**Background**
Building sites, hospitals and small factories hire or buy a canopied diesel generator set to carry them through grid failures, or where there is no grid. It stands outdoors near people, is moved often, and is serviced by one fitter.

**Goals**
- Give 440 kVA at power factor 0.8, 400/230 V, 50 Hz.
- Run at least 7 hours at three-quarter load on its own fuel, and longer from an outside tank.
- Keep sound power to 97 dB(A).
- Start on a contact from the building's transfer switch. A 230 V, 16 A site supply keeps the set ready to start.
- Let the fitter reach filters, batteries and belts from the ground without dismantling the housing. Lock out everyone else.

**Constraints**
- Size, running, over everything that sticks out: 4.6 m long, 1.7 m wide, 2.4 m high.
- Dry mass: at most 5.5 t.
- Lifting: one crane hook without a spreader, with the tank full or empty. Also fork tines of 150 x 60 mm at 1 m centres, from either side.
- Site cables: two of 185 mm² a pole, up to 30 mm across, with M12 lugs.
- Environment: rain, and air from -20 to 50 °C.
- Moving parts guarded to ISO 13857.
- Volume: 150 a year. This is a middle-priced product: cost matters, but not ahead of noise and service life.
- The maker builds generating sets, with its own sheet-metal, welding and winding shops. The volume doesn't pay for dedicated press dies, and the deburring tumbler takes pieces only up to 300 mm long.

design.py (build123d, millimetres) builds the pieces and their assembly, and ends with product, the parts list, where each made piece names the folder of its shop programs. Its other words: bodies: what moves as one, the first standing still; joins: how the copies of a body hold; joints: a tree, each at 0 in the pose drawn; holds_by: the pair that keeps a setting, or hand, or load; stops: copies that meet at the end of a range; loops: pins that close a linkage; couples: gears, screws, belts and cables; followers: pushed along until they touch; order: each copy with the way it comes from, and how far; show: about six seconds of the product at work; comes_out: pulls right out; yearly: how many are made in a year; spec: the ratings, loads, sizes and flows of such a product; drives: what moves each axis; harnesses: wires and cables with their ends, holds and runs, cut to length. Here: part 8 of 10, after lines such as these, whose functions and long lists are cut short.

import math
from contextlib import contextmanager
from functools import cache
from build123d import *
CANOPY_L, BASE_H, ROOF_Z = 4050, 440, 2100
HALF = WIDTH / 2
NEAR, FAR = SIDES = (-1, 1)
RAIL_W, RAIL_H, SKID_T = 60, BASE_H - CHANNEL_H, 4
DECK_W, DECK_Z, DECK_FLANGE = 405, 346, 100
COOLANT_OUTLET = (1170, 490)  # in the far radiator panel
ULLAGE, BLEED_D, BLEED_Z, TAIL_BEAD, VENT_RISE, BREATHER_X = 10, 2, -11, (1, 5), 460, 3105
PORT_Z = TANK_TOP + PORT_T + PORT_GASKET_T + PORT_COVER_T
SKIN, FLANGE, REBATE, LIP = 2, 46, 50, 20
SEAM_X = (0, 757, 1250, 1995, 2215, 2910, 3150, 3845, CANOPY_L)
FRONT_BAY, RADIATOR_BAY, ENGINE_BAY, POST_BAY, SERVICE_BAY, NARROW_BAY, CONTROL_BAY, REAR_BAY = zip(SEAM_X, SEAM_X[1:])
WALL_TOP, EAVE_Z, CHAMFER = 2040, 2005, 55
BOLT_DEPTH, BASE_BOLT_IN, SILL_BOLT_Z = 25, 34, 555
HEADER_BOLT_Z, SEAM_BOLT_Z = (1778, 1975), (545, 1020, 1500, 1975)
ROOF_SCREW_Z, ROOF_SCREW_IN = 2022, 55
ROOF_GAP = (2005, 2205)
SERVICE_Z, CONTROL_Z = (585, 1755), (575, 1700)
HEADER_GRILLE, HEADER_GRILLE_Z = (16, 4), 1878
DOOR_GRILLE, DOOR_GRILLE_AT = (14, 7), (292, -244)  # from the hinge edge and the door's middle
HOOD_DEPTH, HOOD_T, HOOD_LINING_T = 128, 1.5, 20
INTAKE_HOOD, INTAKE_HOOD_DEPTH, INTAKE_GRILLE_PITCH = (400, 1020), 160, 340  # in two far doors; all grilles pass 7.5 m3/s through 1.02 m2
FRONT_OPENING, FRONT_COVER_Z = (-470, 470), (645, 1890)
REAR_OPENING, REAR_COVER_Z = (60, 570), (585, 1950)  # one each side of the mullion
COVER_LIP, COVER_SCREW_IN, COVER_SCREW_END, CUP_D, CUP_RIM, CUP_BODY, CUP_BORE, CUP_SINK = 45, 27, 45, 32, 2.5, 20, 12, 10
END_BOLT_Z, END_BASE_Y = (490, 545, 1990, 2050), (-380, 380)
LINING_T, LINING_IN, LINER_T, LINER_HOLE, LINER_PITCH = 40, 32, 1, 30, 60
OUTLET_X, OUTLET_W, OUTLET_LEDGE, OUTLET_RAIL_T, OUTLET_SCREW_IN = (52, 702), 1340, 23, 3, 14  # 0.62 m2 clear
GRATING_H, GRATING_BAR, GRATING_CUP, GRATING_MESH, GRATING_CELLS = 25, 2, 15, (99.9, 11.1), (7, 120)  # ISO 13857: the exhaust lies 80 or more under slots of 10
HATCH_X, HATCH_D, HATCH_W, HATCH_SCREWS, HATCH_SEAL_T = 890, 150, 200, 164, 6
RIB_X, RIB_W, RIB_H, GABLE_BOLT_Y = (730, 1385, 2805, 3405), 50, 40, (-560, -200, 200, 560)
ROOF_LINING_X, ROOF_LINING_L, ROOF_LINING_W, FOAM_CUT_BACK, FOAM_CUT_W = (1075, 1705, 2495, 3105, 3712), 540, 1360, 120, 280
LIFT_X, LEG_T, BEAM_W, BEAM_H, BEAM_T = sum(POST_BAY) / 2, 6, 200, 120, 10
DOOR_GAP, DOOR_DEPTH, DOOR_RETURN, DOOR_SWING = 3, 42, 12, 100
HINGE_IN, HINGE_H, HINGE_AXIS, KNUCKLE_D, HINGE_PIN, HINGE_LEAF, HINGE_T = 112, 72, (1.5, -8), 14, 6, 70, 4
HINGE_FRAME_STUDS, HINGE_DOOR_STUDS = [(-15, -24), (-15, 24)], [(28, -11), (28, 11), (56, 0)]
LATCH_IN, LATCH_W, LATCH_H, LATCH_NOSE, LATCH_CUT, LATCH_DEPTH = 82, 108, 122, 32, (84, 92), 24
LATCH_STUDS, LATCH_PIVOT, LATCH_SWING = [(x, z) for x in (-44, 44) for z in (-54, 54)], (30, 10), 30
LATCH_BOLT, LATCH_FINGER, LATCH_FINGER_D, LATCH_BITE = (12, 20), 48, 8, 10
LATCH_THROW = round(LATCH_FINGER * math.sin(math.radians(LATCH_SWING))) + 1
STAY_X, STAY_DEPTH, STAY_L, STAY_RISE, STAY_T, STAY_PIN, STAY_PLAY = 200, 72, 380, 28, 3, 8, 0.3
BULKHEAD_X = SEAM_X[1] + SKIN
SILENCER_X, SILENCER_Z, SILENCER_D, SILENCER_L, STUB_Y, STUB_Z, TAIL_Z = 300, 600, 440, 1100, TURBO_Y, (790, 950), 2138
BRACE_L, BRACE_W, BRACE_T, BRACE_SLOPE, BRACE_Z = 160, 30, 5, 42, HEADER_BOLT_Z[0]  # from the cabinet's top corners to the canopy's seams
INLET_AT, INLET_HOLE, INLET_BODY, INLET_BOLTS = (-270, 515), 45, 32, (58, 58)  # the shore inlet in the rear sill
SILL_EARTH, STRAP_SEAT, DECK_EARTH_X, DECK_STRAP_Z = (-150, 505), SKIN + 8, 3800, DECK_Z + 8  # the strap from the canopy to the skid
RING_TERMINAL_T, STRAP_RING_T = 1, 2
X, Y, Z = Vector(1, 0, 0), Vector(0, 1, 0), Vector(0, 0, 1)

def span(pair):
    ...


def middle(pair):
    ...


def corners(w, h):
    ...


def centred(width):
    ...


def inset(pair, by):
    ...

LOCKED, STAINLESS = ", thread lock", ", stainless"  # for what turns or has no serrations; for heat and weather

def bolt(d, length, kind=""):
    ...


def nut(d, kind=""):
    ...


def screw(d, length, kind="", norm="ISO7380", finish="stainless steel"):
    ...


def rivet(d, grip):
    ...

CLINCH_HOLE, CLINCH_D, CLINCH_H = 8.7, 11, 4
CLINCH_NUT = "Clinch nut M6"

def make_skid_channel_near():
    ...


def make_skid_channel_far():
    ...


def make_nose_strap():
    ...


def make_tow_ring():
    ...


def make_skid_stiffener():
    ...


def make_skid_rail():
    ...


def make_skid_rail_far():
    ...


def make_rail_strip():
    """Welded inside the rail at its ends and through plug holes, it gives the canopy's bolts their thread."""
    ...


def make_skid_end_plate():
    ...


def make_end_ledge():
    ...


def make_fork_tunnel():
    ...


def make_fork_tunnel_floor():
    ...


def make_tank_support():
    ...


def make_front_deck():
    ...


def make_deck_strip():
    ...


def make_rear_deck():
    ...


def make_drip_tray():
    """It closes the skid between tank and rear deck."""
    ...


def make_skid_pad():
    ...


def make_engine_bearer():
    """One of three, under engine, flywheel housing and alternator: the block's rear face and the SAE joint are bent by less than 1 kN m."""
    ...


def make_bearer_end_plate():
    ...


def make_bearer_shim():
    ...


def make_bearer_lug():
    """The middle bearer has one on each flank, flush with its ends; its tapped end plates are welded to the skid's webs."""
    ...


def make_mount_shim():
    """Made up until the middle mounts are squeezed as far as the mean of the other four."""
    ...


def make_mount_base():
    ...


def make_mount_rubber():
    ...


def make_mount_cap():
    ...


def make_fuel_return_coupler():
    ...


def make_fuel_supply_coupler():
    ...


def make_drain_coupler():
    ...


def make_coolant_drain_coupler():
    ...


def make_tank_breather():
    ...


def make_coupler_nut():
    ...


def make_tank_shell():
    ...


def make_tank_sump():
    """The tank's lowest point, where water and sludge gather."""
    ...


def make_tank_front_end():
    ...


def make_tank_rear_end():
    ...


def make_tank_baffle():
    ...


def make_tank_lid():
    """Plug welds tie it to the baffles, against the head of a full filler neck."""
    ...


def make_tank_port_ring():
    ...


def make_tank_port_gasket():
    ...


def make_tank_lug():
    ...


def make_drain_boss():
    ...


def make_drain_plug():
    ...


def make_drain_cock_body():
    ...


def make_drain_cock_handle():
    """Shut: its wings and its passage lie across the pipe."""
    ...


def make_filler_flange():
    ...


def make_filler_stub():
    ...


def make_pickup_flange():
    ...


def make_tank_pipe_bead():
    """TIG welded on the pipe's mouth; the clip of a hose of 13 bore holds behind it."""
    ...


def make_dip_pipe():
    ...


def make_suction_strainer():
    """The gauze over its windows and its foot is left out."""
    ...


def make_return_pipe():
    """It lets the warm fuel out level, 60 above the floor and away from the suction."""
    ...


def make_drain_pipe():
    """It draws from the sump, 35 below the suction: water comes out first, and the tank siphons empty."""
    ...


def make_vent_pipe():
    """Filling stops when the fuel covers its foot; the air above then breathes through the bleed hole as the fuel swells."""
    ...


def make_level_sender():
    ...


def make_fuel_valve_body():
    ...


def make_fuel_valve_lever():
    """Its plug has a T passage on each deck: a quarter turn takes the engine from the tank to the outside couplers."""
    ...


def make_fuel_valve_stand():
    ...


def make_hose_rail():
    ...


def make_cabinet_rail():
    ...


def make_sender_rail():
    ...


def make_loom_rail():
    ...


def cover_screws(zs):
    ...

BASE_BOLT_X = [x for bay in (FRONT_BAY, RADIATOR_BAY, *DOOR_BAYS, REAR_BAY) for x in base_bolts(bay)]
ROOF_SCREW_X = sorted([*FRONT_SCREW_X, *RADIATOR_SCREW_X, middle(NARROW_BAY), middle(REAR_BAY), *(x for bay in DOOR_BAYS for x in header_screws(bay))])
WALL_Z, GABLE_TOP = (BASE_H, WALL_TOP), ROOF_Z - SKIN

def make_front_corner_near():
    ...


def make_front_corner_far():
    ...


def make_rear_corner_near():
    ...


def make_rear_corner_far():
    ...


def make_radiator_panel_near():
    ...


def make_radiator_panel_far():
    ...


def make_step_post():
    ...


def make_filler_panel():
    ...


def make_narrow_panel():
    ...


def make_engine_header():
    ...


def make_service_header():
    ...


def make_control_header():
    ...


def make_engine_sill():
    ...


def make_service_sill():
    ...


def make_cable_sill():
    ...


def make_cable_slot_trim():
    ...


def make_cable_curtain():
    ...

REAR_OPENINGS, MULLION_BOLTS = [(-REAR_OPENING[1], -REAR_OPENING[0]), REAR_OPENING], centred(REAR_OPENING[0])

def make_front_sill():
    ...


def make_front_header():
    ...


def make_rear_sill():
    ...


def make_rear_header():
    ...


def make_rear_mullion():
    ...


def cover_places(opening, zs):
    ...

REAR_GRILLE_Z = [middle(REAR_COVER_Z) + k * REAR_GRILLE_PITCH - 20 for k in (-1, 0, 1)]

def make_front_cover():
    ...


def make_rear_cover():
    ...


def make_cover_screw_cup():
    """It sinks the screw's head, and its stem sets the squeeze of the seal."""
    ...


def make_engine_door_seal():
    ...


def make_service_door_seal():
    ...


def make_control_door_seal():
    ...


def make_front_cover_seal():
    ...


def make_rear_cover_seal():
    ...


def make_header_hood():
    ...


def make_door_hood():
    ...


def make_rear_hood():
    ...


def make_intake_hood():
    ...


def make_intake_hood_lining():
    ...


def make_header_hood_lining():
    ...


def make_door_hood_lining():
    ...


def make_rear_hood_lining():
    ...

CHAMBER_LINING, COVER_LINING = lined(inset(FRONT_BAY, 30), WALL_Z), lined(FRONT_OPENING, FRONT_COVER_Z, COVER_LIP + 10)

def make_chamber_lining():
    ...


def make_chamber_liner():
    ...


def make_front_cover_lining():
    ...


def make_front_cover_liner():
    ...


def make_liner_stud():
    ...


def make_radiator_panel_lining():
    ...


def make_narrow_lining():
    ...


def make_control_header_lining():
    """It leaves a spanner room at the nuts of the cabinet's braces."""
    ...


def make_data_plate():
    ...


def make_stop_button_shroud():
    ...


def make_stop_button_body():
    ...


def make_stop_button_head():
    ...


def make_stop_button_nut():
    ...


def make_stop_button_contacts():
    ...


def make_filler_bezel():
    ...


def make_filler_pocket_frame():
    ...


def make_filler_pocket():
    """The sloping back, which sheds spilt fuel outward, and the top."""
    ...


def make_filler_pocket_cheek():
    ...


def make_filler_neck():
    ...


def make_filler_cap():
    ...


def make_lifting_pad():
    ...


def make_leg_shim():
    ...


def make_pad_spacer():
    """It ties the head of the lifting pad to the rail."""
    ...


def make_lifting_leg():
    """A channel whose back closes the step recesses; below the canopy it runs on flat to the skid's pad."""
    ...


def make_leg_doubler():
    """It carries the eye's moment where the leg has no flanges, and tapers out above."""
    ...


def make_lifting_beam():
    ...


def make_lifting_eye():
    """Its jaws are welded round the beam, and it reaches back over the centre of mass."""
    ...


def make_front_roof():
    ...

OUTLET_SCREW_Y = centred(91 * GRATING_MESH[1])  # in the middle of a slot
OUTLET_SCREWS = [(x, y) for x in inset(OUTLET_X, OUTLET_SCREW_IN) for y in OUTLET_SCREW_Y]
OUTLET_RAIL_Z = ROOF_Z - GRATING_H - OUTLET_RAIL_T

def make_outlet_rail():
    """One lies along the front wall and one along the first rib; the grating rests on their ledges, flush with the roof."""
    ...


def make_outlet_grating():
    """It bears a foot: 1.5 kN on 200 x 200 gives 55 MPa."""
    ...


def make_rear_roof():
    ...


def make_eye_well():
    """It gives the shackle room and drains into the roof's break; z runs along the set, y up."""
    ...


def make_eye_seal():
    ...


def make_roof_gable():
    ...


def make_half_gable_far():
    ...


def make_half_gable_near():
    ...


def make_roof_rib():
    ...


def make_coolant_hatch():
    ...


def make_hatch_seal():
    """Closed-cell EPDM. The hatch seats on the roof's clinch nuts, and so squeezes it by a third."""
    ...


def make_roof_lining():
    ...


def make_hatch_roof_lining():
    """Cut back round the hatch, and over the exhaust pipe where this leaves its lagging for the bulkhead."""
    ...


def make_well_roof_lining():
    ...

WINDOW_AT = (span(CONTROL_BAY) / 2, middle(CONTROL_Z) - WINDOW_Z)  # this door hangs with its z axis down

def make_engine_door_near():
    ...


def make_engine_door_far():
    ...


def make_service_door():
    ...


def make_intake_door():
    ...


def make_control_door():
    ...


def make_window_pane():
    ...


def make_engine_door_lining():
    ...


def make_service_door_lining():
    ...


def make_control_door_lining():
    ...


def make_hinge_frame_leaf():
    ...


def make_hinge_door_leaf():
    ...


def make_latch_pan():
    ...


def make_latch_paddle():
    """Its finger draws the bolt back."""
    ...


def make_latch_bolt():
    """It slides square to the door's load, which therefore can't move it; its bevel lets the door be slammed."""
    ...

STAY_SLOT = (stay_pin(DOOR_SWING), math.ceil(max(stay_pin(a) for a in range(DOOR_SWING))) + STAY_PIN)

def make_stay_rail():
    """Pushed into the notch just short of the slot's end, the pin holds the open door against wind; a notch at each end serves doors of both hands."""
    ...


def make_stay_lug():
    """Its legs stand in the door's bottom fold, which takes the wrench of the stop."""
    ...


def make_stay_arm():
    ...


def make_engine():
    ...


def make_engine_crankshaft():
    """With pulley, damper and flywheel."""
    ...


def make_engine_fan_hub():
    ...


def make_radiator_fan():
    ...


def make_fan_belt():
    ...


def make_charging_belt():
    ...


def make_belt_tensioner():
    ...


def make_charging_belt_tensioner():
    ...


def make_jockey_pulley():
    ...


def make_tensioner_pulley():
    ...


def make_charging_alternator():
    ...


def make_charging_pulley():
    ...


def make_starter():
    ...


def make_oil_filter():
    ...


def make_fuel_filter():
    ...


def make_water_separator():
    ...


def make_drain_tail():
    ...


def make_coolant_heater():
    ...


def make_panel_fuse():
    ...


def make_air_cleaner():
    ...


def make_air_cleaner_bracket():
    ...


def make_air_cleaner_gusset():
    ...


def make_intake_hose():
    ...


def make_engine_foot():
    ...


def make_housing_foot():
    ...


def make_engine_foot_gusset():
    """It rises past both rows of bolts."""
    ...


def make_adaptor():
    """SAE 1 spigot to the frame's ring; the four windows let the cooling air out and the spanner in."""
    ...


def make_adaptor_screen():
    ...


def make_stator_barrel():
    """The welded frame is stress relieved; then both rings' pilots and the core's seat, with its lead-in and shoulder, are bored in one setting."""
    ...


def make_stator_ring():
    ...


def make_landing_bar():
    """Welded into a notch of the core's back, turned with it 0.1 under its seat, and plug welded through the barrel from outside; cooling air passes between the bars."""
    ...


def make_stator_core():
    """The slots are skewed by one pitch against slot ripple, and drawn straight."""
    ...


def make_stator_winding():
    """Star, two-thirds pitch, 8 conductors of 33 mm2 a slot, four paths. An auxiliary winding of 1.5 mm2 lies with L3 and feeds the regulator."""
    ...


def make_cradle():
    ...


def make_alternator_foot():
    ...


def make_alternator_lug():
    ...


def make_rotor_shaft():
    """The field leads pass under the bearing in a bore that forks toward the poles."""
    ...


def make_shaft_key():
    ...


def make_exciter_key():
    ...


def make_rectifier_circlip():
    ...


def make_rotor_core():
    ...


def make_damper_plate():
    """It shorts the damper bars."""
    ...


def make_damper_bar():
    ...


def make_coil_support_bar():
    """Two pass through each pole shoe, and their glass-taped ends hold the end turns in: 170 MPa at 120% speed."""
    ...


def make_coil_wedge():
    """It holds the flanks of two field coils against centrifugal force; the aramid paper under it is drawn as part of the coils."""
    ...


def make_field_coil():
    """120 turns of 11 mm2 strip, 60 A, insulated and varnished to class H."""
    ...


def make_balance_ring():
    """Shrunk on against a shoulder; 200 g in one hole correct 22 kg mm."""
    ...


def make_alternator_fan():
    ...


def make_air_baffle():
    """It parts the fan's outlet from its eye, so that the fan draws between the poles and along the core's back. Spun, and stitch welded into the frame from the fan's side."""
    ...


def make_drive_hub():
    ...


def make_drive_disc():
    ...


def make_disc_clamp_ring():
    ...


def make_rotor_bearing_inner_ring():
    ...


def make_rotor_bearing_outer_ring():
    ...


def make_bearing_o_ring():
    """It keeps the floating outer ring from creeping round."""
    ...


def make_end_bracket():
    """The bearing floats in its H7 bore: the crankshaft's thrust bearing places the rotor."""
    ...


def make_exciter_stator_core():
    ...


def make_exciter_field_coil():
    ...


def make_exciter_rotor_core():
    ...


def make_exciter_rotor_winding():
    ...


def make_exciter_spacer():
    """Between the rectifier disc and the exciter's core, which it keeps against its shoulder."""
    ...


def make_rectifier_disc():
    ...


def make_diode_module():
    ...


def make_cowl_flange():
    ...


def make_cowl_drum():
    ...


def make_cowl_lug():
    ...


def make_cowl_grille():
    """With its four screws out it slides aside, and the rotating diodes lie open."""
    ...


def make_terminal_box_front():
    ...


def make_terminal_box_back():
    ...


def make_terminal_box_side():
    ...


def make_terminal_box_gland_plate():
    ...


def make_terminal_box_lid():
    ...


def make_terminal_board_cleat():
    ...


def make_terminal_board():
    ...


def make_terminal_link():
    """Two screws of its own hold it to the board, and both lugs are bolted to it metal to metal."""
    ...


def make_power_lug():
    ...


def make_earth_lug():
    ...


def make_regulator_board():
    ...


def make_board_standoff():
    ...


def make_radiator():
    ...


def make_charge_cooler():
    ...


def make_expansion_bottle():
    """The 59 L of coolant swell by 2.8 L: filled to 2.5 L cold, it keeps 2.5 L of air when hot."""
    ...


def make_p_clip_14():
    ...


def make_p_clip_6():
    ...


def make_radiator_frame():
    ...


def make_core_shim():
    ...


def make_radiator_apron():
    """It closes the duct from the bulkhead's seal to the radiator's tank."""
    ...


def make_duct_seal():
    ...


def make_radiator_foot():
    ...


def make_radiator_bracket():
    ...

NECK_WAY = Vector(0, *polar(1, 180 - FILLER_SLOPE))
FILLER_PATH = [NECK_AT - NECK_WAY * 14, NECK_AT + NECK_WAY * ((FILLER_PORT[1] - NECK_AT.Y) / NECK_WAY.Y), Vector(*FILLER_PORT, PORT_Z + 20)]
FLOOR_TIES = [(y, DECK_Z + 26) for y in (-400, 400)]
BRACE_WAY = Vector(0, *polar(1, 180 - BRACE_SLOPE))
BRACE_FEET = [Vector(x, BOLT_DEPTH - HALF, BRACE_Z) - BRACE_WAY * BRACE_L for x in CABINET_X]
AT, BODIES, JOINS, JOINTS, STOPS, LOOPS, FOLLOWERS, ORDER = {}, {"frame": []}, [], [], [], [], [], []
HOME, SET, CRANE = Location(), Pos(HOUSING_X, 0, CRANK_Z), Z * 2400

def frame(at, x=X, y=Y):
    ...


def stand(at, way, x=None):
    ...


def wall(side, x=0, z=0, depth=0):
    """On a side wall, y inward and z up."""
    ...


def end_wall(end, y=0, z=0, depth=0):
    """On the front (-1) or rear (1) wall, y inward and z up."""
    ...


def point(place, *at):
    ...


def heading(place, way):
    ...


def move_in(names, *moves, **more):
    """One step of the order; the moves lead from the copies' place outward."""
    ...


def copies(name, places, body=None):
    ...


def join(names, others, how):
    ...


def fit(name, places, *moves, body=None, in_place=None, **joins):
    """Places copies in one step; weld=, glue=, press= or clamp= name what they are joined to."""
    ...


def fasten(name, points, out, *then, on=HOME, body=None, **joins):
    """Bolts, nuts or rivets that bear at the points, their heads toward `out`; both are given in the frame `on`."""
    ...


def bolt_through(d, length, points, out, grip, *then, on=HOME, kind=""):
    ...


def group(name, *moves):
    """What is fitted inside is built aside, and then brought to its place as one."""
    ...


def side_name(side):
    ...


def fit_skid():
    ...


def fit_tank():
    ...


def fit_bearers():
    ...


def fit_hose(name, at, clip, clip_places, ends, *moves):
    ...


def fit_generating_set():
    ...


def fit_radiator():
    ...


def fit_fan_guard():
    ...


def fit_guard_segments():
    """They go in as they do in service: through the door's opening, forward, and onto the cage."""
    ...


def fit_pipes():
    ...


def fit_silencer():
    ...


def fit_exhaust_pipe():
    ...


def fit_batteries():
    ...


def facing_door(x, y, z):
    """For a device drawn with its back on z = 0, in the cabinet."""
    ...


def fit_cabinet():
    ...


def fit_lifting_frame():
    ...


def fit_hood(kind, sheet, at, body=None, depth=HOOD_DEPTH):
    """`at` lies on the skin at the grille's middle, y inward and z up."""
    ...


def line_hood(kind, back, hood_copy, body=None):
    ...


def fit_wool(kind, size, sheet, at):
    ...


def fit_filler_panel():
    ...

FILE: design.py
DOORS = [  # name, side, bay, way from the hinge along x, heights, kind, sheet
    ("near engine door", NEAR, ENGINE_BAY, 1, SERVICE_Z, "Engine", "Engine door near"),
    ("near service door", NEAR, SERVICE_BAY, -1, SERVICE_Z, "Service", "Service door"),
    ("control door", NEAR, CONTROL_BAY, -1, CONTROL_Z, "Control", "Control door"),
    ("far engine door", FAR, ENGINE_BAY, 1, SERVICE_Z, "Engine", "Engine door far"),
    ("far service door", FAR, SERVICE_BAY, -1, SERVICE_Z, "Service", "Intake door"),
    ("alternator door", FAR, CONTROL_BAY, -1, SERVICE_Z, "Service", "Intake door"),
]


def door_place(side, bay, way, zs):
    """The frames of a door and of its latch, and the pivot of its stay."""
    at = frame((bay[way < 0], side * HALF, middle(zs)), X * way, Y * -side)
    return at, at * Pos(span(bay) - LATCH_IN, 0, 0), Vector(at.position.X + way * STAY_X, side * (HALF - STAY_DEPTH), zs[0] + STAY_RISE)


def latch_post(side, bay):
    return f"Step post-{1 + (side == FAR)}" if bay != CONTROL_BAY else "Filler panel-1" if side == NEAR else "Narrow panel-1"


def lay_door(name, side, bay, way, zs, kind, sheet_name):
    """The door is laid in its opening before the next panel closes it, and so sets its own gap."""
    (at, pan, pivot), out = door_place(side, bay, way, zs), Y * side * 400
    fit(f"{kind} door seal", wall(side, middle(bay), middle(zs)), out, glue=[latch_post(side, bay)])
    with group(name, X * LIP, out):
        sheet = fit(sheet_name, at, body=name)
        fit("Stay lug", wall(side, pivot.X, pivot.Z + STAY_T + 2 * STAY_PLAY), -out, body=name, weld=sheet)
        if kind == "Engine":
            line_hood("Door", *fit_hood("Door", sheet, wall(side, bay[0] + DOOR_GRILLE_AT[0], middle(zs) + DOOR_GRILLE_AT[1]), name), name)
        if kind == "Control":
            fit("Window pane", at * Pos(WINDOW_AT[0], SKIN, WINDOW_AT[1]), -out, body=name, glue=sheet)
        move_in(copies("Latch pan", pan, name) + copies("Latch paddle", pan, f"{name} latch") + copies("Latch bolt", pan, f"{name} bolt"),
                Y * side * (LATCH_DEPTH + 2), X * way * -30, out)
        fasten(nut(5), [(x, SKIN, z) for x, z in LATCH_STUDS], Y, on=pan, body=name)
        if sheet_name == "Intake door":
            back, shell = fit_hood("Intake", sheet, at * Pos(DOOR_GRILLE_AT[0], 0, 0), name, INTAKE_HOOD_DEPTH)
            fit("Intake hood lining", back * Pos(0, HOOD_T, 0), Y * side * LINING_T, X * 800, body=name, glue=shell)
        else:
            turned_over = frame((span(bay) / 2, SKIN + LINING_T, 0), X, -Y) if side == FAR else Pos(span(bay) / 2, SKIN, 0)
            fit(f"{kind} door lining", at * turned_over, -out, body=name, glue=sheet)


def hang_door(name, side, bay, way, zs, *_):
    (at, pan, pivot), out, latch, stay = door_place(side, bay, way, zs), Y * side * 400, f"{name} latch", f"{name} stay"
    slider, number = pivot + X * way * STAY_L, len(STOPS) + 1
    for hinge in [at * Pos(0, 0, z) for z in inset(centred(span(zs)), HINGE_IN)]:
        move_in(copies("Hinge frame leaf", hinge) + copies("Hinge door leaf", hinge, name), out)
        fasten(nut(6), [(x, SKIN, z) for x, z in HINGE_FRAME_STUDS], Y, on=hinge)
        fasten(nut(6), [(x, SKIN, z) for x, z in HINGE_DOOR_STUDS], Y, on=hinge, body=name)
    fit("Stay arm", Pos((pivot + slider) / 2 + Z * STAY_PLAY), -out, body=stay)
    pins = fasten(rivet(STAY_PIN, 7), [pivot + Z * (7 + STAY_PLAY), slider + Z * (STAY_T + STAY_PLAY)], Z, body=stay)
    JOINTS.extend([
        {"name": name, "type": "hinge", "on": "frame", "moves": name, "at": point(at, *HINGE_AXIS, 0), "axis": heading(at, -Z), "range": [0, DOOR_SWING],
         "after": {latch: LATCH_SWING}, "holds_by": [f"Latch bolt-{number}", latch_post(side, bay)]},
        {"name": latch, "type": "hinge", "on": name, "moves": latch, "at": point(pan, *LATCH_PIVOT, 0), "axis": heading(at, Z), "range": [0, LATCH_SWING],
         "holds_by": [f"Latch pan-{number}", f"Latch paddle-{number}"]},
        {"name": f"{name} bolt", "type": "slide", "on": name, "moves": f"{name} bolt", "at": point(pan, LATCH_PIVOT[0], REBATE + LATCH_BOLT[0] / 2, 0), "axis": heading(at, -X),
         "range": [0, LATCH_THROW]},
        {"name": stay, "type": "hinge", "on": name, "moves": stay, "at": pivot, "axis": Z},
    ])
    LOOPS.append({"between": ["frame", stay], "type": "slot", "at": slider, "axis": Z, "along": X})
    FOLLOWERS.append({"joint": f"{name} bolt", "between": [f"Latch bolt-{number}", f"Latch paddle-{number}"], "toward": -1})
    STOPS.append({"joint": name, "at": DOOR_SWING, "between": [pins[1], f"Stay rail-{number}"]})


def fit_side_wall(side):
    hand, inward, along = side_name(side), Y * -side * 400, X * 800

    def panel(name, at, bay):
        sheet = fit(name, at, *[along] * (bay != FRONT_BAY))
        if screws := [(x, side * (HALF - SKIN), ROOF_SCREW_Z) for x in ROOF_SCREW_X if bay[0] < x < bay[1]]:
            fasten(CLINCH_NUT, screws, Y * -side, press=sheet)
        return sheet

    def seam(x):
        y, heights = side * (HALF - BOLT_DEPTH), [SILL_BOLT_Z, *HEADER_BOLT_Z]
        if side == NEAR and x in CONTROL_BAY:  # a longer bolt, which points toward the cabinet's brace
            out = X * SIDES[CONTROL_BAY.index(x)]
            bolt_through(8, 30, [Vector(x, y, BRACE_Z) + out * SKIN], out, 2 * SKIN)
            heights.remove(BRACE_Z)
        bolt_through(8, 16, [(x - SKIN, y, z) for z in heights], -X, 2 * SKIN)

    def lining(name, bay, sheet, zs=WALL_Z):
        fit(name, wall(side, middle(bay), middle(zs), SKIN), inward, glue=sheet)

    def doorway(row):
        bay, way, zs, kind = row[2:6]
        foot = fit("Cable sill" if kind == "Control" else f"{kind} sill", wall(side, middle(bay)), along)
        fit("Stay rail", wall(side, bay[way < 0] + way * middle(STAY_SLOT), zs[0] + STAY_RISE), inward, weld=foot)
        head = panel(f"{kind} header", wall(side, middle(bay)), bay)
        if kind == "Control":
            lining("Control header lining", bay, head, (zs[1], WALL_TOP))
            trim = fit("Cable slot trim", wall(side, middle(bay)), -inward, clamp=foot)
            fit("Cable curtain", wall(side, middle(bay)), inward, glue=trim)
        else:
            line_hood("Header", *fit_hood("Header", head, wall(side, middle(bay), HEADER_GRILLE_Z)))
        seam(bay[0])
        lay_door(*row)

    def cover_nuts(sheet, end, opening, zs):
        fasten(CLINCH_NUT, [(0, REBATE, z) for z in cover_screws(zs)], Y, on=end_wall(end, side * (opening[1] - COVER_SCREW_IN)), press=sheet)

    engine, service, rear = doors = [row for row in DOORS if row[1] == side]
    corner = panel(f"Front corner {hand}", Pos(0, side * HALF, 0), FRONT_BAY)
    cover_nuts(corner, -1, FRONT_OPENING, FRONT_COVER_Z)
    fit_wool("Chamber", CHAMBER_LINING, corner, wall(side, middle(FRONT_BAY), middle(WALL_Z), SKIN))
    lining("Radiator panel lining", RADIATOR_BAY, panel(f"Radiator panel {hand}", Pos(0, side * HALF, 0), RADIATOR_BAY))
    doorway(engine)
    panel("Step post", wall(side, LIFT_X), POST_BAY)
    seam(POST_BAY[0])
    doorway(service)
    narrow = panel("Filler panel" if side == NEAR else "Narrow panel", wall(side, middle(NARROW_BAY)), NARROW_BAY)
    seam(NARROW_BAY[0])
    doorway(rear)
    corner = panel(f"Rear corner {hand}", wall(side, CANOPY_L), REAR_BAY)
    seam(REAR_BAY[0])
    for row in doors:
        hang_door(*row)
    lining("Narrow lining", REAR_BAY, corner)
    cover_nuts(corner, 1, REAR_OPENING, REAR_COVER_Z)
    if side == NEAR:
        fit_filler_panel()
    else:
        for name, x, z in (("Coolant drain coupler", *COOLANT_OUTLET), ("Tank breather", BREATHER_X, PORT_Z + VENT_RISE)):
            fit(name, stand((x, HALF, z), Y), -inward)
            fit("Coupler nut", stand((x, HALF - SKIN, z), -Y), inward)
        lining("Narrow lining", NARROW_BAY, narrow)


def fit_end_walls():
    for end, name, opening in ((-1, "Front", FRONT_OPENING), (1, "Rear", REAR_OPENING)):
        at, out, behind = end_wall(end), X * end * 300, X * -end * 35
        fit(f"{name} sill", at, out)
        fit(f"{name} header", at, out)
        for k in SIDES:
            bolt_through(8, 16, [(k * (opening[1] - SKIN), BOLT_DEPTH, z) for z in END_BOLT_Z], X * -k, 2 * SKIN, behind, heading(at, X * -k) * 100, on=at)
        fasten(bolt(8, 16), [(x, BOLT_DEPTH, BASE_H + SKIN) for x in END_BASE_Y], Z, behind, on=at)
    inlet = at * facing_door(INLET_AT[0], 0, INLET_AT[1])
    fit("Shore inlet", inlet, out)
    fasten(bolt(6, 12), [(x, y, -SKIN) for x, y in corners(*INLET_BOLTS)], -Z, X * -70, on=inlet)
    stud = Vector(SILL_EARTH[0], 0, SILL_EARTH[1])
    fasten(bolt(8, 30), [stud], -Y, on=at)
    for depth in (SKIN, STRAP_SEAT + STRAP_RING_T):  # the earth strap lies between the two nuts
        fasten(nut(8), [stud + Y * depth], Y, X * -70, on=at)
    fasten(bolt(8, 30), [(DECK_EARTH_X, 0, DECK_Z - SKID_T)], -Z, Z * -170, X * 400)
    for z in (DECK_Z, DECK_STRAP_Z + STRAP_RING_T):
        fasten(nut(8), [(DECK_EARTH_X, 0, z)], Z, Z * 11, X * 80)
    mullion = fit("Rear mullion", at, out)
    fasten(CLINCH_NUT, [(k * (REAR_OPENING[0] + COVER_SCREW_IN), REBATE, z) for k in SIDES for z in cover_screws(REAR_COVER_Z)], Y, on=at, press=mullion)
    for z, k in zip(REAR_COVER_Z, SIDES):
        bolt_through(8, 16, [(x, BOLT_DEPTH, z - k * SKIN) for x in MULLION_BOLTS], Z * -k, 2 * SKIN, behind, on=at)


def fit_walls():
    for side in SIDES:
        with group(f"{side_name(side)} wall", Y * side * 600):
            fit_side_wall(side)
        fasten(bolt(8, 16), [(x, side * (HALF - BOLT_DEPTH), BASE_H + SKIN) for x in BASE_BOLT_X], Z, Y * -side * 55)
        if side == NEAR:
            fit("Bulkhead", Pos(BULKHEAD_X, 0, 0), Y * 4, CRANE)
    for k in SIDES:
        bolt_through(8, 16, [(SEAM_X[1] - SKIN, k * (HALF - BOLT_DEPTH), z) for z in SEAM_BOLT_Z], -X, 3 * SKIN, Y * -k * 50)
    fasten(bolt(8, 16), [(BULKHEAD_X - SKIN, y, z) for y, z in FLOOR_TIES], -X, CRANE)
    fasten(nut(8), [(BULKHEAD_X + SKIN, y, z) for y, z in FLOOR_TIES], X, X * 500)
    for foot, k in zip(BRACE_FEET, SIDES):
        at = stand(foot, X * k, BRACE_WAY)
        fit("Cabinet brace", at, BRACE_WAY * -30, X * k * 4, (Y + Z) * 40, Z * 60, Y * 200)
        fasten(bolt(6, 16), [Z * BRACE_T], Z, on=at)
        fit(nut(8), at * stand(X * BRACE_L, -Z), X * -k * 14, Y * 200)
    ends = [stand(FILLER_PATH[0] - NECK_WAY * 16, -NECK_WAY, X), stand(FILLER_PATH[-1] + Z * 18, Z, X)]
    fit_hose("Filler hose", HOME, "Small hose clip", ends, ["Filler neck-1", "Filler stub-1"], Vector(0, 45, 45), CRANE)
    fit_end_walls()


def fit_roofs():
    for name, xs, end in (("Front roof", (0, ROOF_GAP[0]), -1), ("Rear roof", (ROOF_GAP[1], CANOPY_L), 1)):
        gable = frame((xs[end < 0] + end * SKIN, 0, 0), Y * end, X * -end)
        with group(name.lower(), CRANE):
            sheet = fit(name, HOME)
            gables = [fit(piece, gable, Z * -200, weld=sheet)[0] for piece in (["Roof gable"] if end < 0 else ["Half gable near", "Half gable far"])]
            ribs = fit("Roof rib", [Pos(x, 0, GABLE_TOP) for x in RIB_X if xs[0] < x < xs[1]], Z * -200, weld=sheet)
            if end < 0:
                for x, k in zip(OUTLET_X, SIDES):
                    at = frame((x, 0, 0), X * -k, Y * -k)
                    rail = fit("Outlet rail", at, Z * -200, weld=sheet + ribs[:k > 0])
                    fasten(CLINCH_NUT, [(OUTLET_SCREW_IN, y, OUTLET_RAIL_Z) for y in OUTLET_SCREW_Y], -Z, on=at, press=rail)
                fasten(CLINCH_NUT, [(HATCH_X + x, y, ROOF_Z) for x, y in corners(HATCH_SCREWS, HATCH_SCREWS)], Z, press=sheet)
            else:
                well = fit("Eye well", frame((0, 0, EAVE_Z), Y, Z), Z * -200, weld=sheet + gables)
            for x, lining in zip(ROOF_LINING_X, ("Hatch roof lining", "Roof lining", "Well roof lining", "Roof lining", "Roof lining")):
                if xs[0] < x < xs[1]:
                    fit(lining, frame((x, 0, GABLE_TOP), X, -Z), Z * -200, glue=sheet)
        fasten(bolt(8, 16), [(y, BOLT_DEPTH + SKIN, EAVE_Z + SKIN) for y in GABLE_BOLT_Y], Z, on=gable)  # gables and roof ends are bedded on sealant
    fit("Eye seal", Pos(0, 0, EAVE_Z + SKIN), Z * 200, glue=well + ["Lifting eye-1"])
    for k in SIDES:
        fasten(screw(6, 12), [(x, k * (HALF + SKIN), ROOF_SCREW_Z) for x in ROOF_SCREW_X], Y * k)
    fit("Hatch seal", Pos(HATCH_X, 0, ROOF_Z), Z * 200, glue=["Front roof-1"])
    fit("Coolant hatch", Pos(HATCH_X, 0, ROOF_Z + CLINCH_H), Z * 200)
    fasten(screw(6, 12), [(HATCH_X + x, y, ROOF_Z + CLINCH_H + SKIN) for x, y in corners(HATCH_SCREWS, HATCH_SCREWS)], Z)
    fit("Outlet grating", Pos(0, 0, ROOF_Z - GRATING_H), Z * 200)
    fasten(screw(6, 12), [(x, y, ROOF_Z - GRATING_H + OUTLET_RAIL_T) for x, y in OUTLET_SCREWS], Z, Z * GRATING_H)
    clip = copies("Rain cap clip", TAIL_AT)
    move_in(clip + copies("Rain cap flap", TAIL_AT, "rain flap"), Z * 200)
    join(clip, ["Tail pipe-1"], "clamp")


TAIL_AT = Pos(SILENCER_X, -STUB_Y, TAIL_Z)


def fit_covers():
    covers = [("Front", -1, NEAR, FRONT_OPENING, FRONT_COVER_Z), *(("Rear", 1, k, opening, REAR_COVER_Z) for k, opening in zip(SIDES, REAR_OPENINGS))]
    for number, (name, end, side, opening, zs) in enumerate(covers, 1):
        at, out = end_wall(end, middle(opening)), X * end * 400
        fit(f"{name} cover seal", at * Pos(0, 0, middle(zs)), out, glue=[f"{name} corner {side_name(side)}-1"])
        with group(f"end cover {number}", out):
            sheet = fit(f"{name} cover", at)
            if end < 0:
                fit_wool("Front cover", COVER_LINING, sheet, at * Pos(0, SKIN, middle(zs)))
            else:
                for z in REAR_GRILLE_Z:
                    back, shell = fit_hood("Rear", sheet, at * Pos(0, 0, z))
                    fit("Rear hood lining", back * Pos(0, HOOD_T, 0), X * LINING_T, Y * 800, glue=shell)
        fit("Cover screw cup", [at * stand((x, 0, z), -Y) for x, z in cover_places(opening, zs)], out)
        fasten(screw(6, 45, STAINLESS, "ISO4762"), [(x, CUP_SINK, z) for x, z in cover_places(opening, zs)], -Y, on=at)


fit_skid()
fit_tank()
fit_bearers()
fit_generating_set()
fit_radiator()
fit_fan_guard()
fit_pipes()
fit_guard_segments()
fit_silencer()
fit_batteries()
fit_cabinet()
fit_lifting_frame()
fit_walls()
fit_exhaust_pipe()
fit_roofs()
fit_covers()

if __name__ == "__main__":
    assembly = Compound(children=[
        *[place * make_skid_channel_near() for place in AT["Skid channel near"]],  # Skid channel near
        *[place * make_skid_channel_far() for place in AT["Skid channel far"]],  # Skid channel far
        *[place * make_nose_strap() for place in AT["Nose strap"]],  # Nose strap
        *[place * make_tow_ring() for place in AT["Tow ring"]],  # Tow ring
        *[place * make_skid_stiffener() for place in AT["Skid stiffener"]],  # Skid stiffener
        *[place * make_skid_rail() for place in AT["Skid rail"]],  # Skid rail
        *[place * make_skid_rail_far() for place in AT["Skid rail far"]],  # Skid rail far
        *[place * make_rail_strip() for place in AT["Rail strip"]],  # Rail strip
        *[place * make_skid_end_plate() for place in AT["Skid end plate"]],  # Skid end plate
        *[place * make_end_ledge() for place in AT["End ledge"]],  # End ledge
        *[place * make_fork_tunnel() for place in AT["Fork tunnel"]],  # Fork tunnel
        *[place * make_fork_tunnel_floor() for place in AT["Fork tunnel floor"]],  # Fork tunnel floor
        *[place * make_tank_support() for place in AT["Tank support"]],  # Tank support
        *[place * make_front_deck() for place in AT["Front deck"]],  # Front deck
        *[place * make_deck_strip() for place in AT["Deck strip"]],  # Deck strip
        *[place * make_rear_deck() for place in AT["Rear deck"]],  # Rear deck
        *[place * make_drip_tray() for place in AT["Drip tray"]],  # Drip tray
        *[place * make_skid_pad() for place in AT["Skid pad"]],  # Skid pad
        *[place * make_engine_bearer() for place in AT["Engine bearer"]],  # Engine bearer
        *[place * make_bearer_end_plate() for place in AT["Bearer end plate"]],  # Bearer end plate
        *[place * make_bearer_shim() for place in AT["Bearer shim"]],  # Bearer shim
        *[place * make_bearer_lug() for place in AT["Bearer lug"]],  # Bearer lug
        *[place * make_mount_shim() for place in AT["Mount shim"]],  # Mount shim
        *[place * make_mount_base() for place in AT["Mount base"]],  # Mount base
        *[place * make_mount_rubber() for place in AT["Mount rubber"]],  # Mount rubber
        *[place * make_mount_cap() for place in AT["Mount cap"]],  # Mount cap
        *[place * make_fuel_return_coupler() for place in AT["Fuel return coupler"]],  # Fuel return coupler
        *[place * make_fuel_supply_coupler() for place in AT["Fuel supply coupler"]],  # Fuel supply coupler
        *[place * make_drain_coupler() for place in AT["Drain coupler"]],  # Drain coupler
        *[place * make_coolant_drain_coupler() for place in AT["Coolant drain coupler"]],  # Coolant drain coupler
        *[place * make_tank_breather() for place in AT["Tank breather"]],  # Tank breather
        *[place * make_coupler_nut() for place in AT["Coupler nut"]],  # Coupler nut
        *[place * make_tank_shell() for place in AT["Tank shell"]],  # Tank shell
        *[place * make_tank_sump() for place in AT["Tank sump"]],  # Tank sump
        *[place * make_tank_front_end() for place in AT["Tank front end"]],  # Tank front end
        *[place * make_tank_rear_end() for place in AT["Tank rear end"]],  # Tank rear end
        *[place * make_tank_baffle() for place in AT["Tank baffle"]],  # Tank baffle
        *[place * make_tank_lid() for place in AT["Tank lid"]],  # Tank lid
        *[place * make_tank_port_ring() for place in AT["Tank port ring"]],  # Tank port ring
        *[place * make_tank_port_gasket() for place in AT["Tank port gasket"]],  # Tank port gasket
        *[place * make_tank_lug() for place in AT["Tank lug"]],  # Tank lug
        *[place * make_drain_boss() for place in AT["Drain boss"]],  # Drain boss
        *[place * make_drain_plug() for place in AT["Drain plug"]],  # Drain plug
        *[place * make_drain_cock_body() for place in AT["Drain cock body"]],  # Drain cock body
        *[place * make_drain_cock_handle() for place in AT["Drain cock handle"]],  # Drain cock handle

        *[place * make_filler_flange() for place in AT["Filler flange"]],  # Filler flange
        *[place * make_filler_stub() for place in AT["Filler stub"]],  # Filler stub
        *[place * make_pickup_flange() for place in AT["Pickup flange"]],  # Pickup flange
        *[place * make_tank_pipe_bead() for place in AT["Tank pipe bead"]],  # Tank pipe bead
        *[place * make_dip_pipe() for place in AT["Dip pipe"]],  # Dip pipe
        *[place * make_suction_strainer() for place in AT["Suction strainer"]],  # Suction strainer
        *[place * make_return_pipe() for place in AT["Return pipe"]],  # Return pipe
        *[place * make_drain_pipe() for place in AT["Drain pipe"]],  # Drain pipe
        *[place * make_vent_pipe() for place in AT["Vent pipe"]],  # Vent pipe
        *[place * make_level_sender() for place in AT["Level sender"]],  # Level sender
        *[place * make_fuel_valve_body() for place in AT["Fuel valve body"]],  # Fuel valve body
        *[place * make_fuel_valve_lever() for place in AT["Fuel valve lever"]],  # Fuel valve lever
        *[place * make_fuel_valve_stand() for place in AT["Fuel valve stand"]],  # Fuel valve stand
        *[place * make_hose_rail() for place in AT["Hose rail"]],  # Hose rail
        *[place * make_cabinet_rail() for place in AT["Cabinet rail"]],  # Cabinet rail
        *[place * make_sender_rail() for place in AT["Sender rail"]],  # Sender rail
        *[place * make_loom_rail() for place in AT["Loom rail"]],  # Loom rail
        *[place * make_front_corner_near() for place in AT["Front corner near"]],  # Front corner near
        *[place * make_front_corner_far() for place in AT["Front corner far"]],  # Front corner far
        *[place * make_rear_corner_near() for place in AT["Rear corner near"]],  # Rear corner near
        *[place * make_rear_corner_far() for place in AT["Rear corner far"]],  # Rear corner far
        *[place * make_radiator_panel_near() for place in AT["Radiator panel near"]],  # Radiator panel near
        *[place * make_radiator_panel_far() for place in AT["Radiator panel far"]],  # Radiator panel far
        *[place * make_step_post() for place in AT["Step post"]],  # Step post
        *[place * make_filler_panel() for place in AT["Filler panel"]],  # Filler panel
        *[place * make_narrow_panel() for place in AT["Narrow panel"]],  # Narrow panel
        *[place * make_engine_header() for place in AT["Engine header"]],  # Engine header
        *[place * make_service_header() for place in AT["Service header"]],  # Service header
        *[place * make_control_header() for place in AT["Control header"]],  # Control header
        *[place * make_engine_sill() for place in AT["Engine sill"]],  # Engine sill
        *[place * make_service_sill() for place in AT["Service sill"]],  # Service sill
        *[place * make_cable_sill() for place in AT["Cable sill"]],  # Cable sill
        *[place * make_cable_slot_trim() for place in AT["Cable slot trim"]],  # Cable slot trim
        *[place * make_cable_curtain() for place in AT["Cable curtain"]],  # Cable curtain
        *[place * make_front_sill() for place in AT["Front sill"]],  # Front sill
        *[place * make_front_header() for place in AT["Front header"]],  # Front header
        *[place * make_rear_sill() for place in AT["Rear sill"]],  # Rear sill
        *[place * make_rear_header() for place in AT["Rear header"]],  # Rear header
        *[place * make_rear_mullion() for place in AT["Rear mullion"]],  # Rear mullion
        *[place * make_front_cover() for place in AT["Front cover"]],  # Front cover
        *[place * make_rear_cover() for place in AT["Rear cover"]],  # Rear cover
        *[place * make_cover_screw_cup() for place in AT["Cover screw cup"]],  # Cover screw cup
        *[place * make_engine_door_seal() for place in AT["Engine door seal"]],  # Engine door seal
        *[place * make_service_door_seal() for place in AT["Service door seal"]],  # Service door seal
        *[place * make_control_door_seal() for place in AT["Control door seal"]],  # Control door seal
        *[place * make_front_cover_seal() for place in AT["Front cover seal"]],  # Front cover seal
        *[place * make_rear_cover_seal() for place in AT["Rear cover seal"]],  # Rear cover seal
        *[place * make_header_hood() for place in AT["Header hood"]],  # Header hood
        *[place * make_door_hood() for place in AT["Door hood"]],  # Door hood
        *[place * make_rear_hood() for place in AT["Rear hood"]],  # Rear hood
        *[place * make_intake_hood() for place in AT["Intake hood"]],  # Intake hood
        *[place * make_intake_hood_lining() for place in AT["Intake hood lining"]],  # Intake hood lining
        *[place * make_header_hood_lining() for place in AT["Header hood lining"]],  # Header hood lining
        *[place * make_door_hood_lining() for place in AT["Door hood lining"]],  # Door hood lining
        *[place * make_rear_hood_lining() for place in AT["Rear hood lining"]],  # Rear hood lining
        *[place * make_chamber_lining() for place in AT["Chamber lining"]],  # Chamber lining
        *[place * make_chamber_liner() for place in AT["Chamber liner"]],  # Chamber liner
        *[place * make_front_cover_lining() for place in AT["Front cover lining"]],  # Front cover lining
        *[place * make_front_cover_liner() for place in AT["Front cover liner"]],  # Front cover liner
        *[place * make_liner_stud() for place in AT["Liner stud"]],  # Liner stud
        *[place * make_radiator_panel_lining() for place in AT["Radiator panel lining"]],  # Radiator panel lining
        *[place * make_narrow_lining() for place in AT["Narrow lining"]],  # Narrow lining
        *[place * make_control_header_lining() for place in AT["Control header lining"]],  # Control header lining
        *[place * make_data_plate() for place in AT["Data plate"]],  # Data plate
        *[place * make_stop_button_shroud() for place in AT["Stop button shroud"]],  # Stop button shroud
        *[place * make_stop_button_body() for place in AT["Stop button body"]],  # Stop button body
        *[place * make_stop_button_head() for place in AT["Stop button head"]],  # Stop button head
        *[place * make_stop_button_nut() for place in AT["Stop button nut"]],  # Stop button nut
        *[place * make_stop_button_contacts() for place in AT["Stop button contacts"]],  # Stop button contacts
        *[place * make_filler_bezel() for place in AT["Filler bezel"]],  # Filler bezel
        *[place * make_filler_pocket_frame() for place in AT["Filler pocket frame"]],  # Filler pocket frame
        *[place * make_filler_pocket() for place in AT["Filler pocket"]],  # Filler pocket
        *[place * make_filler_pocket_cheek() for place in AT["Filler pocket cheek"]],  # Filler pocket cheek
        *[place * make_filler_neck() for place in AT["Filler neck"]],  # Filler neck
        *[place * make_filler_cap() for place in AT["Filler cap"]],  # Filler cap
        *[place * make_lifting_pad() for place in AT["Lifting pad"]],  # Lifting pad
        *[place * make_leg_shim() for place in AT["Leg shim"]],  # Leg shim
        *[place * make_pad_spacer() for place in AT["Pad spacer"]],  # Pad spacer
        *[place * make_lifting_leg() for place in AT["Lifting leg"]],  # Lifting leg
        *[place * make_leg_doubler() for place in AT["Leg doubler"]],  # Leg doubler
        *[place * make_lifting_beam() for place in AT["Lifting beam"]],  # Lifting beam
        *[place * make_lifting_eye() for place in AT["Lifting eye"]],  # Lifting eye
        *[place * make_front_roof() for place in AT["Front roof"]],  # Front roof
        *[place * make_outlet_rail() for place in AT["Outlet rail"]],  # Outlet rail
        *[place * make_outlet_grating() for place in AT["Outlet grating"]],  # Outlet grating
        *[place * make_rear_roof() for place in AT["Rear roof"]],  # Rear roof
        *[place * make_eye_well() for place in AT["Eye well"]],  # Eye well
        *[place * make_eye_seal() for place in AT["Eye seal"]],  # Eye seal
        *[place * make_roof_gable() for place in AT["Roof gable"]],  # Roof gable
        *[place * make_half_gable_far() for place in AT["Half gable far"]],  # Half gable far
        *[place * make_half_gable_near() for place in AT["Half gable near"]],  # Half gable near
        *[place * make_roof_rib() for place in AT["Roof rib"]],  # Roof rib
        *[place * make_coolant_hatch() for place in AT["Coolant hatch"]],  # Coolant hatch
        *[place * make_hatch_seal() for place in AT["Hatch seal"]],  # Hatch seal
        *[place * make_roof_lining() for place in AT["Roof lining"]],  # Roof lining
        *[place * make_hatch_roof_lining() for place in AT["Hatch roof lining"]],  # Hatch roof lining
        *[place * make_well_roof_lining() for place in AT["Well roof lining"]],  # Well roof lining
        *[place * make_engine_door_near() for place in AT["Engine door near"]],  # Engine door near
        *[place * make_engine_door_far() for place in AT["Engine door far"]],  # Engine door far
        *[place * make_service_door() for place in AT["Service door"]],  # Service door
        *[place * make_intake_door() for place in AT["Intake door"]],  # Intake door
        *[place * make_control_door() for place in AT["Control door"]],  # Control door
        *[place * make_window_pane() for place in AT["Window pane"]],  # Window pane
        *[place * make_engine_door_lining() for place in AT["Engine door lining"]],  # Engine door lining
        *[place * make_service_door_lining() for place in AT["Service door lining"]],  # Service door lining
        *[place * make_control_door_lining() for place in AT["Control door lining"]],  # Control door lining
        *[place * make_hinge_frame_leaf() for place in AT["Hinge frame leaf"]],  # Hinge frame leaf
        *[place * make_hinge_door_leaf() for place in AT["Hinge door leaf"]],  # Hinge door leaf
        *[place * make_latch_pan() for place in AT["Latch pan"]],  # Latch pan
        *[place * make_latch_paddle() for place in AT["Latch paddle"]],  # Latch paddle
        *[place * make_latch_bolt() for place in AT["Latch bolt"]],  # Latch bolt
        *[place * make_stay_rail() for place in AT["Stay rail"]],  # Stay rail
        *[place * make_stay_lug() for place in AT["Stay lug"]],  # Stay lug
        *[place * make_stay_arm() for place in AT["Stay arm"]],  # Stay arm
        *[place * make_engine() for place in AT["Engine"]],  # Engine
        *[place * make_engine_crankshaft() for place in AT["Engine crankshaft"]],  # Engine crankshaft
        *[place * make_engine_fan_hub() for place in AT["Engine fan hub"]],  # Engine fan hub
        *[place * make_radiator_fan() for place in AT["Radiator fan"]],  # Radiator fan
        *[place * make_fan_belt() for place in AT["Fan belt"]],  # Fan belt
        *[place * make_charging_belt() for place in AT["Charging belt"]],  # Charging belt
        *[place * make_belt_tensioner() for place in AT["Belt tensioner"]],  # Belt tensioner
        *[place * make_charging_belt_tensioner() for place in AT["Charging belt tensioner"]],  # Charging belt tensioner
        *[place * make_jockey_pulley() for place in AT["Jockey pulley"]],  # Jockey pulley
        *[place * make_tensioner_pulley() for place in AT["Tensioner pulley"]],  # Tensioner pulley
        *[place * make_charging_alternator() for place in AT["Charging alternator"]],  # Charging alternator
        *[place * make_charging_pulley() for place in AT["Charging pulley"]],  # Charging pulley
        *[place * make_starter() for place in AT["Starter"]],  # Starter
        *[place * make_oil_filter() for place in AT["Oil filter"]],  # Oil filter
        *[place * make_fuel_filter() for place in AT["Fuel filter"]],  # Fuel filter
        *[place * make_water_separator() for place in AT["Water separator"]],  # Water separator
        *[place * make_drain_tail() for place in AT["Drain tail"]],  # Drain tail
        *[place * make_coolant_heater() for place in AT["Coolant heater"]],  # Coolant heater
        *[place * make_panel_fuse() for place in AT["Panel fuse"]],  # Panel fuse
        *[place * make_air_cleaner() for place in AT["Air cleaner"]],  # Air cleaner
        *[place * make_air_cleaner_bracket() for place in AT["Air cleaner bracket"]],  # Air cleaner bracket
        *[place * make_air_cleaner_gusset() for place in AT["Air cleaner gusset"]],  # Air cleaner gusset
        *[place * make_intake_hose() for place in AT["Intake hose"]],  # Intake hose
        *[place * make_engine_foot() for place in AT["Engine foot"]],  # Engine foot
        *[place * make_housing_foot() for place in AT["Housing foot"]],  # Housing foot
        *[place * make_engine_foot_gusset() for place in AT["Engine foot gusset"]],  # Engine foot gusset
        *[place * make_adaptor() for place in AT["Adaptor"]],  # Adaptor
        *[place * make_adaptor_screen() for place in AT["Adaptor screen"]],  # Adaptor screen
        *[place * make_stator_barrel() for place in AT["Stator barrel"]],  # Stator barrel
        *[place * make_stator_ring() for place in AT["Stator ring"]],  # Stator ring
        *[place * make_landing_bar() for place in AT["Landing bar"]],  # Landing bar
        *[place * make_stator_core() for place in AT["Stator core"]],  # Stator core
        *[place * make_stator_winding() for place in AT["Stator winding"]],  # Stator winding
        *[place * make_air_baffle() for place in AT["Air baffle"]],  # Air baffle
        *[place * make_cradle() for place in AT["Cradle"]],  # Cradle
        *[place * make_alternator_foot() for place in AT["Alternator foot"]],  # Alternator foot
        *[place * make_alternator_lug() for place in AT["Alternator lug"]],  # Alternator lug
        *[place * make_rotor_shaft() for place in AT["Rotor shaft"]],  # Rotor shaft
        *[place * make_shaft_key() for place in AT["Shaft key"]],  # Shaft key
        *[place * make_exciter_key() for place in AT["Exciter key"]],  # Exciter key
        *[place * make_rectifier_circlip() for place in AT["Rectifier circlip"]],  # Rectifier circlip
        *[place * make_rotor_core() for place in AT["Rotor core"]],  # Rotor core
        *[place * make_damper_plate() for place in AT["Damper plate"]],  # Damper plate
        *[place * make_damper_bar() for place in AT["Damper bar"]],  # Damper bar
        *[place * make_coil_support_bar() for place in AT["Coil support bar"]],  # Coil support bar
        *[place * make_coil_wedge() for place in AT["Coil wedge"]],  # Coil wedge
        *[place * make_field_coil() for place in AT["Field coil"]],  # Field coil
        *[place * make_balance_ring() for place in AT["Balance ring"]],  # Balance ring
        *[place * make_alternator_fan() for place in AT["Alternator fan"]],  # Alternator fan
        *[place * make_drive_hub() for place in AT["Drive hub"]],  # Drive hub
        *[place * make_drive_disc() for place in AT["Drive disc"]],  # Drive disc
        *[place * make_disc_clamp_ring() for place in AT["Disc clamp ring"]],  # Disc clamp ring
        *[place * make_rotor_bearing_inner_ring() for place in AT["Rotor bearing inner ring"]],  # Rotor bearing inner ring
        *[place * make_rotor_bearing_outer_ring() for place in AT["Rotor bearing outer ring"]],  # Rotor bearing outer ring
        *[place * make_bearing_o_ring() for place in AT["Bearing O-ring"]],  # Bearing O-ring
        *[place * make_end_bracket() for place in AT["End bracket"]],  # End bracket
        *[place * make_exciter_stator_core() for place in AT["Exciter stator core"]],  # Exciter stator core
        *[place * make_exciter_field_coil() for place in AT["Exciter field coil"]],  # Exciter field coil
        *[place * make_exciter_rotor_core() for place in AT["Exciter rotor core"]],  # Exciter rotor core
        *[place * make_exciter_rotor_winding() for place in AT["Exciter rotor winding"]],  # Exciter rotor winding
        *[place * make_exciter_spacer() for place in AT["Exciter spacer"]],  # Exciter spacer
        *[place * make_rectifier_disc() for place in AT["Rectifier disc"]],  # Rectifier disc
        *[place * make_diode_module() for place in AT["Diode module"]],  # Diode module
        *[place * make_cowl_flange() for place in AT["Cowl flange"]],  # Cowl flange
        *[place * make_cowl_drum() for place in AT["Cowl drum"]],  # Cowl drum
        *[place * make_cowl_lug() for place in AT["Cowl lug"]],  # Cowl lug
        *[place * make_cowl_grille() for place in AT["Cowl grille"]],  # Cowl grille
        *[place * make_terminal_box_front() for place in AT["Terminal box front"]],  # Terminal box front
        *[place * make_terminal_box_back() for place in AT["Terminal box back"]],  # Terminal box back
        *[place * make_terminal_box_side() for place in AT["Terminal box side"]],  # Terminal box side
        *[place * make_terminal_box_gland_plate() for place in AT["Terminal box gland plate"]],  # Terminal box gland plate
        *[place * make_terminal_box_lid() for place in AT["Terminal box lid"]],  # Terminal box lid
        *[place * make_terminal_board_cleat() for place in AT["Terminal board cleat"]],  # Terminal board cleat
        *[place * make_terminal_board() for place in AT["Terminal board"]],  # Terminal board
        *[place * make_terminal_link() for place in AT["Terminal link"]],  # Terminal link
        *[place * make_power_lug() for place in AT["Power lug"]],  # Power lug
        *[place * make_earth_lug() for place in AT["Earth lug"]],  # Earth lug
        *[place * make_regulator_board() for place in AT["Regulator board"]],  # Regulator board
        *[place * make_board_standoff() for place in AT["Board standoff"]],  # Board standoff
        *[place * make_radiator() for place in AT["Radiator"]],  # Radiator
        *[place * make_charge_cooler() for place in AT["Charge cooler"]],  # Charge cooler
        *[place * make_expansion_bottle() for place in AT["Expansion bottle"]],  # Expansion bottle
        *[place * make_p_clip_14() for place in AT["P-clip 14"]],  # P-clip 14
        *[place * make_p_clip_6() for place in AT["P-clip 6"]],  # P-clip 6
        *[place * make_radiator_frame() for place in AT["Radiator frame"]],  # Radiator frame
        *[place * make_core_shim() for place in AT["Core shim"]],  # Core shim
        *[place * make_radiator_apron() for place in AT["Radiator apron"]],  # Radiator apron
        *[place * make_duct_seal() for place in AT["Duct seal"]],  # Duct seal
        *[place * make_radiator_foot() for place in AT["Radiator foot"]],  # Radiator foot
        *[place * make_radiator_bracket() for place in AT["Radiator bracket"]],  # Radiator bracket
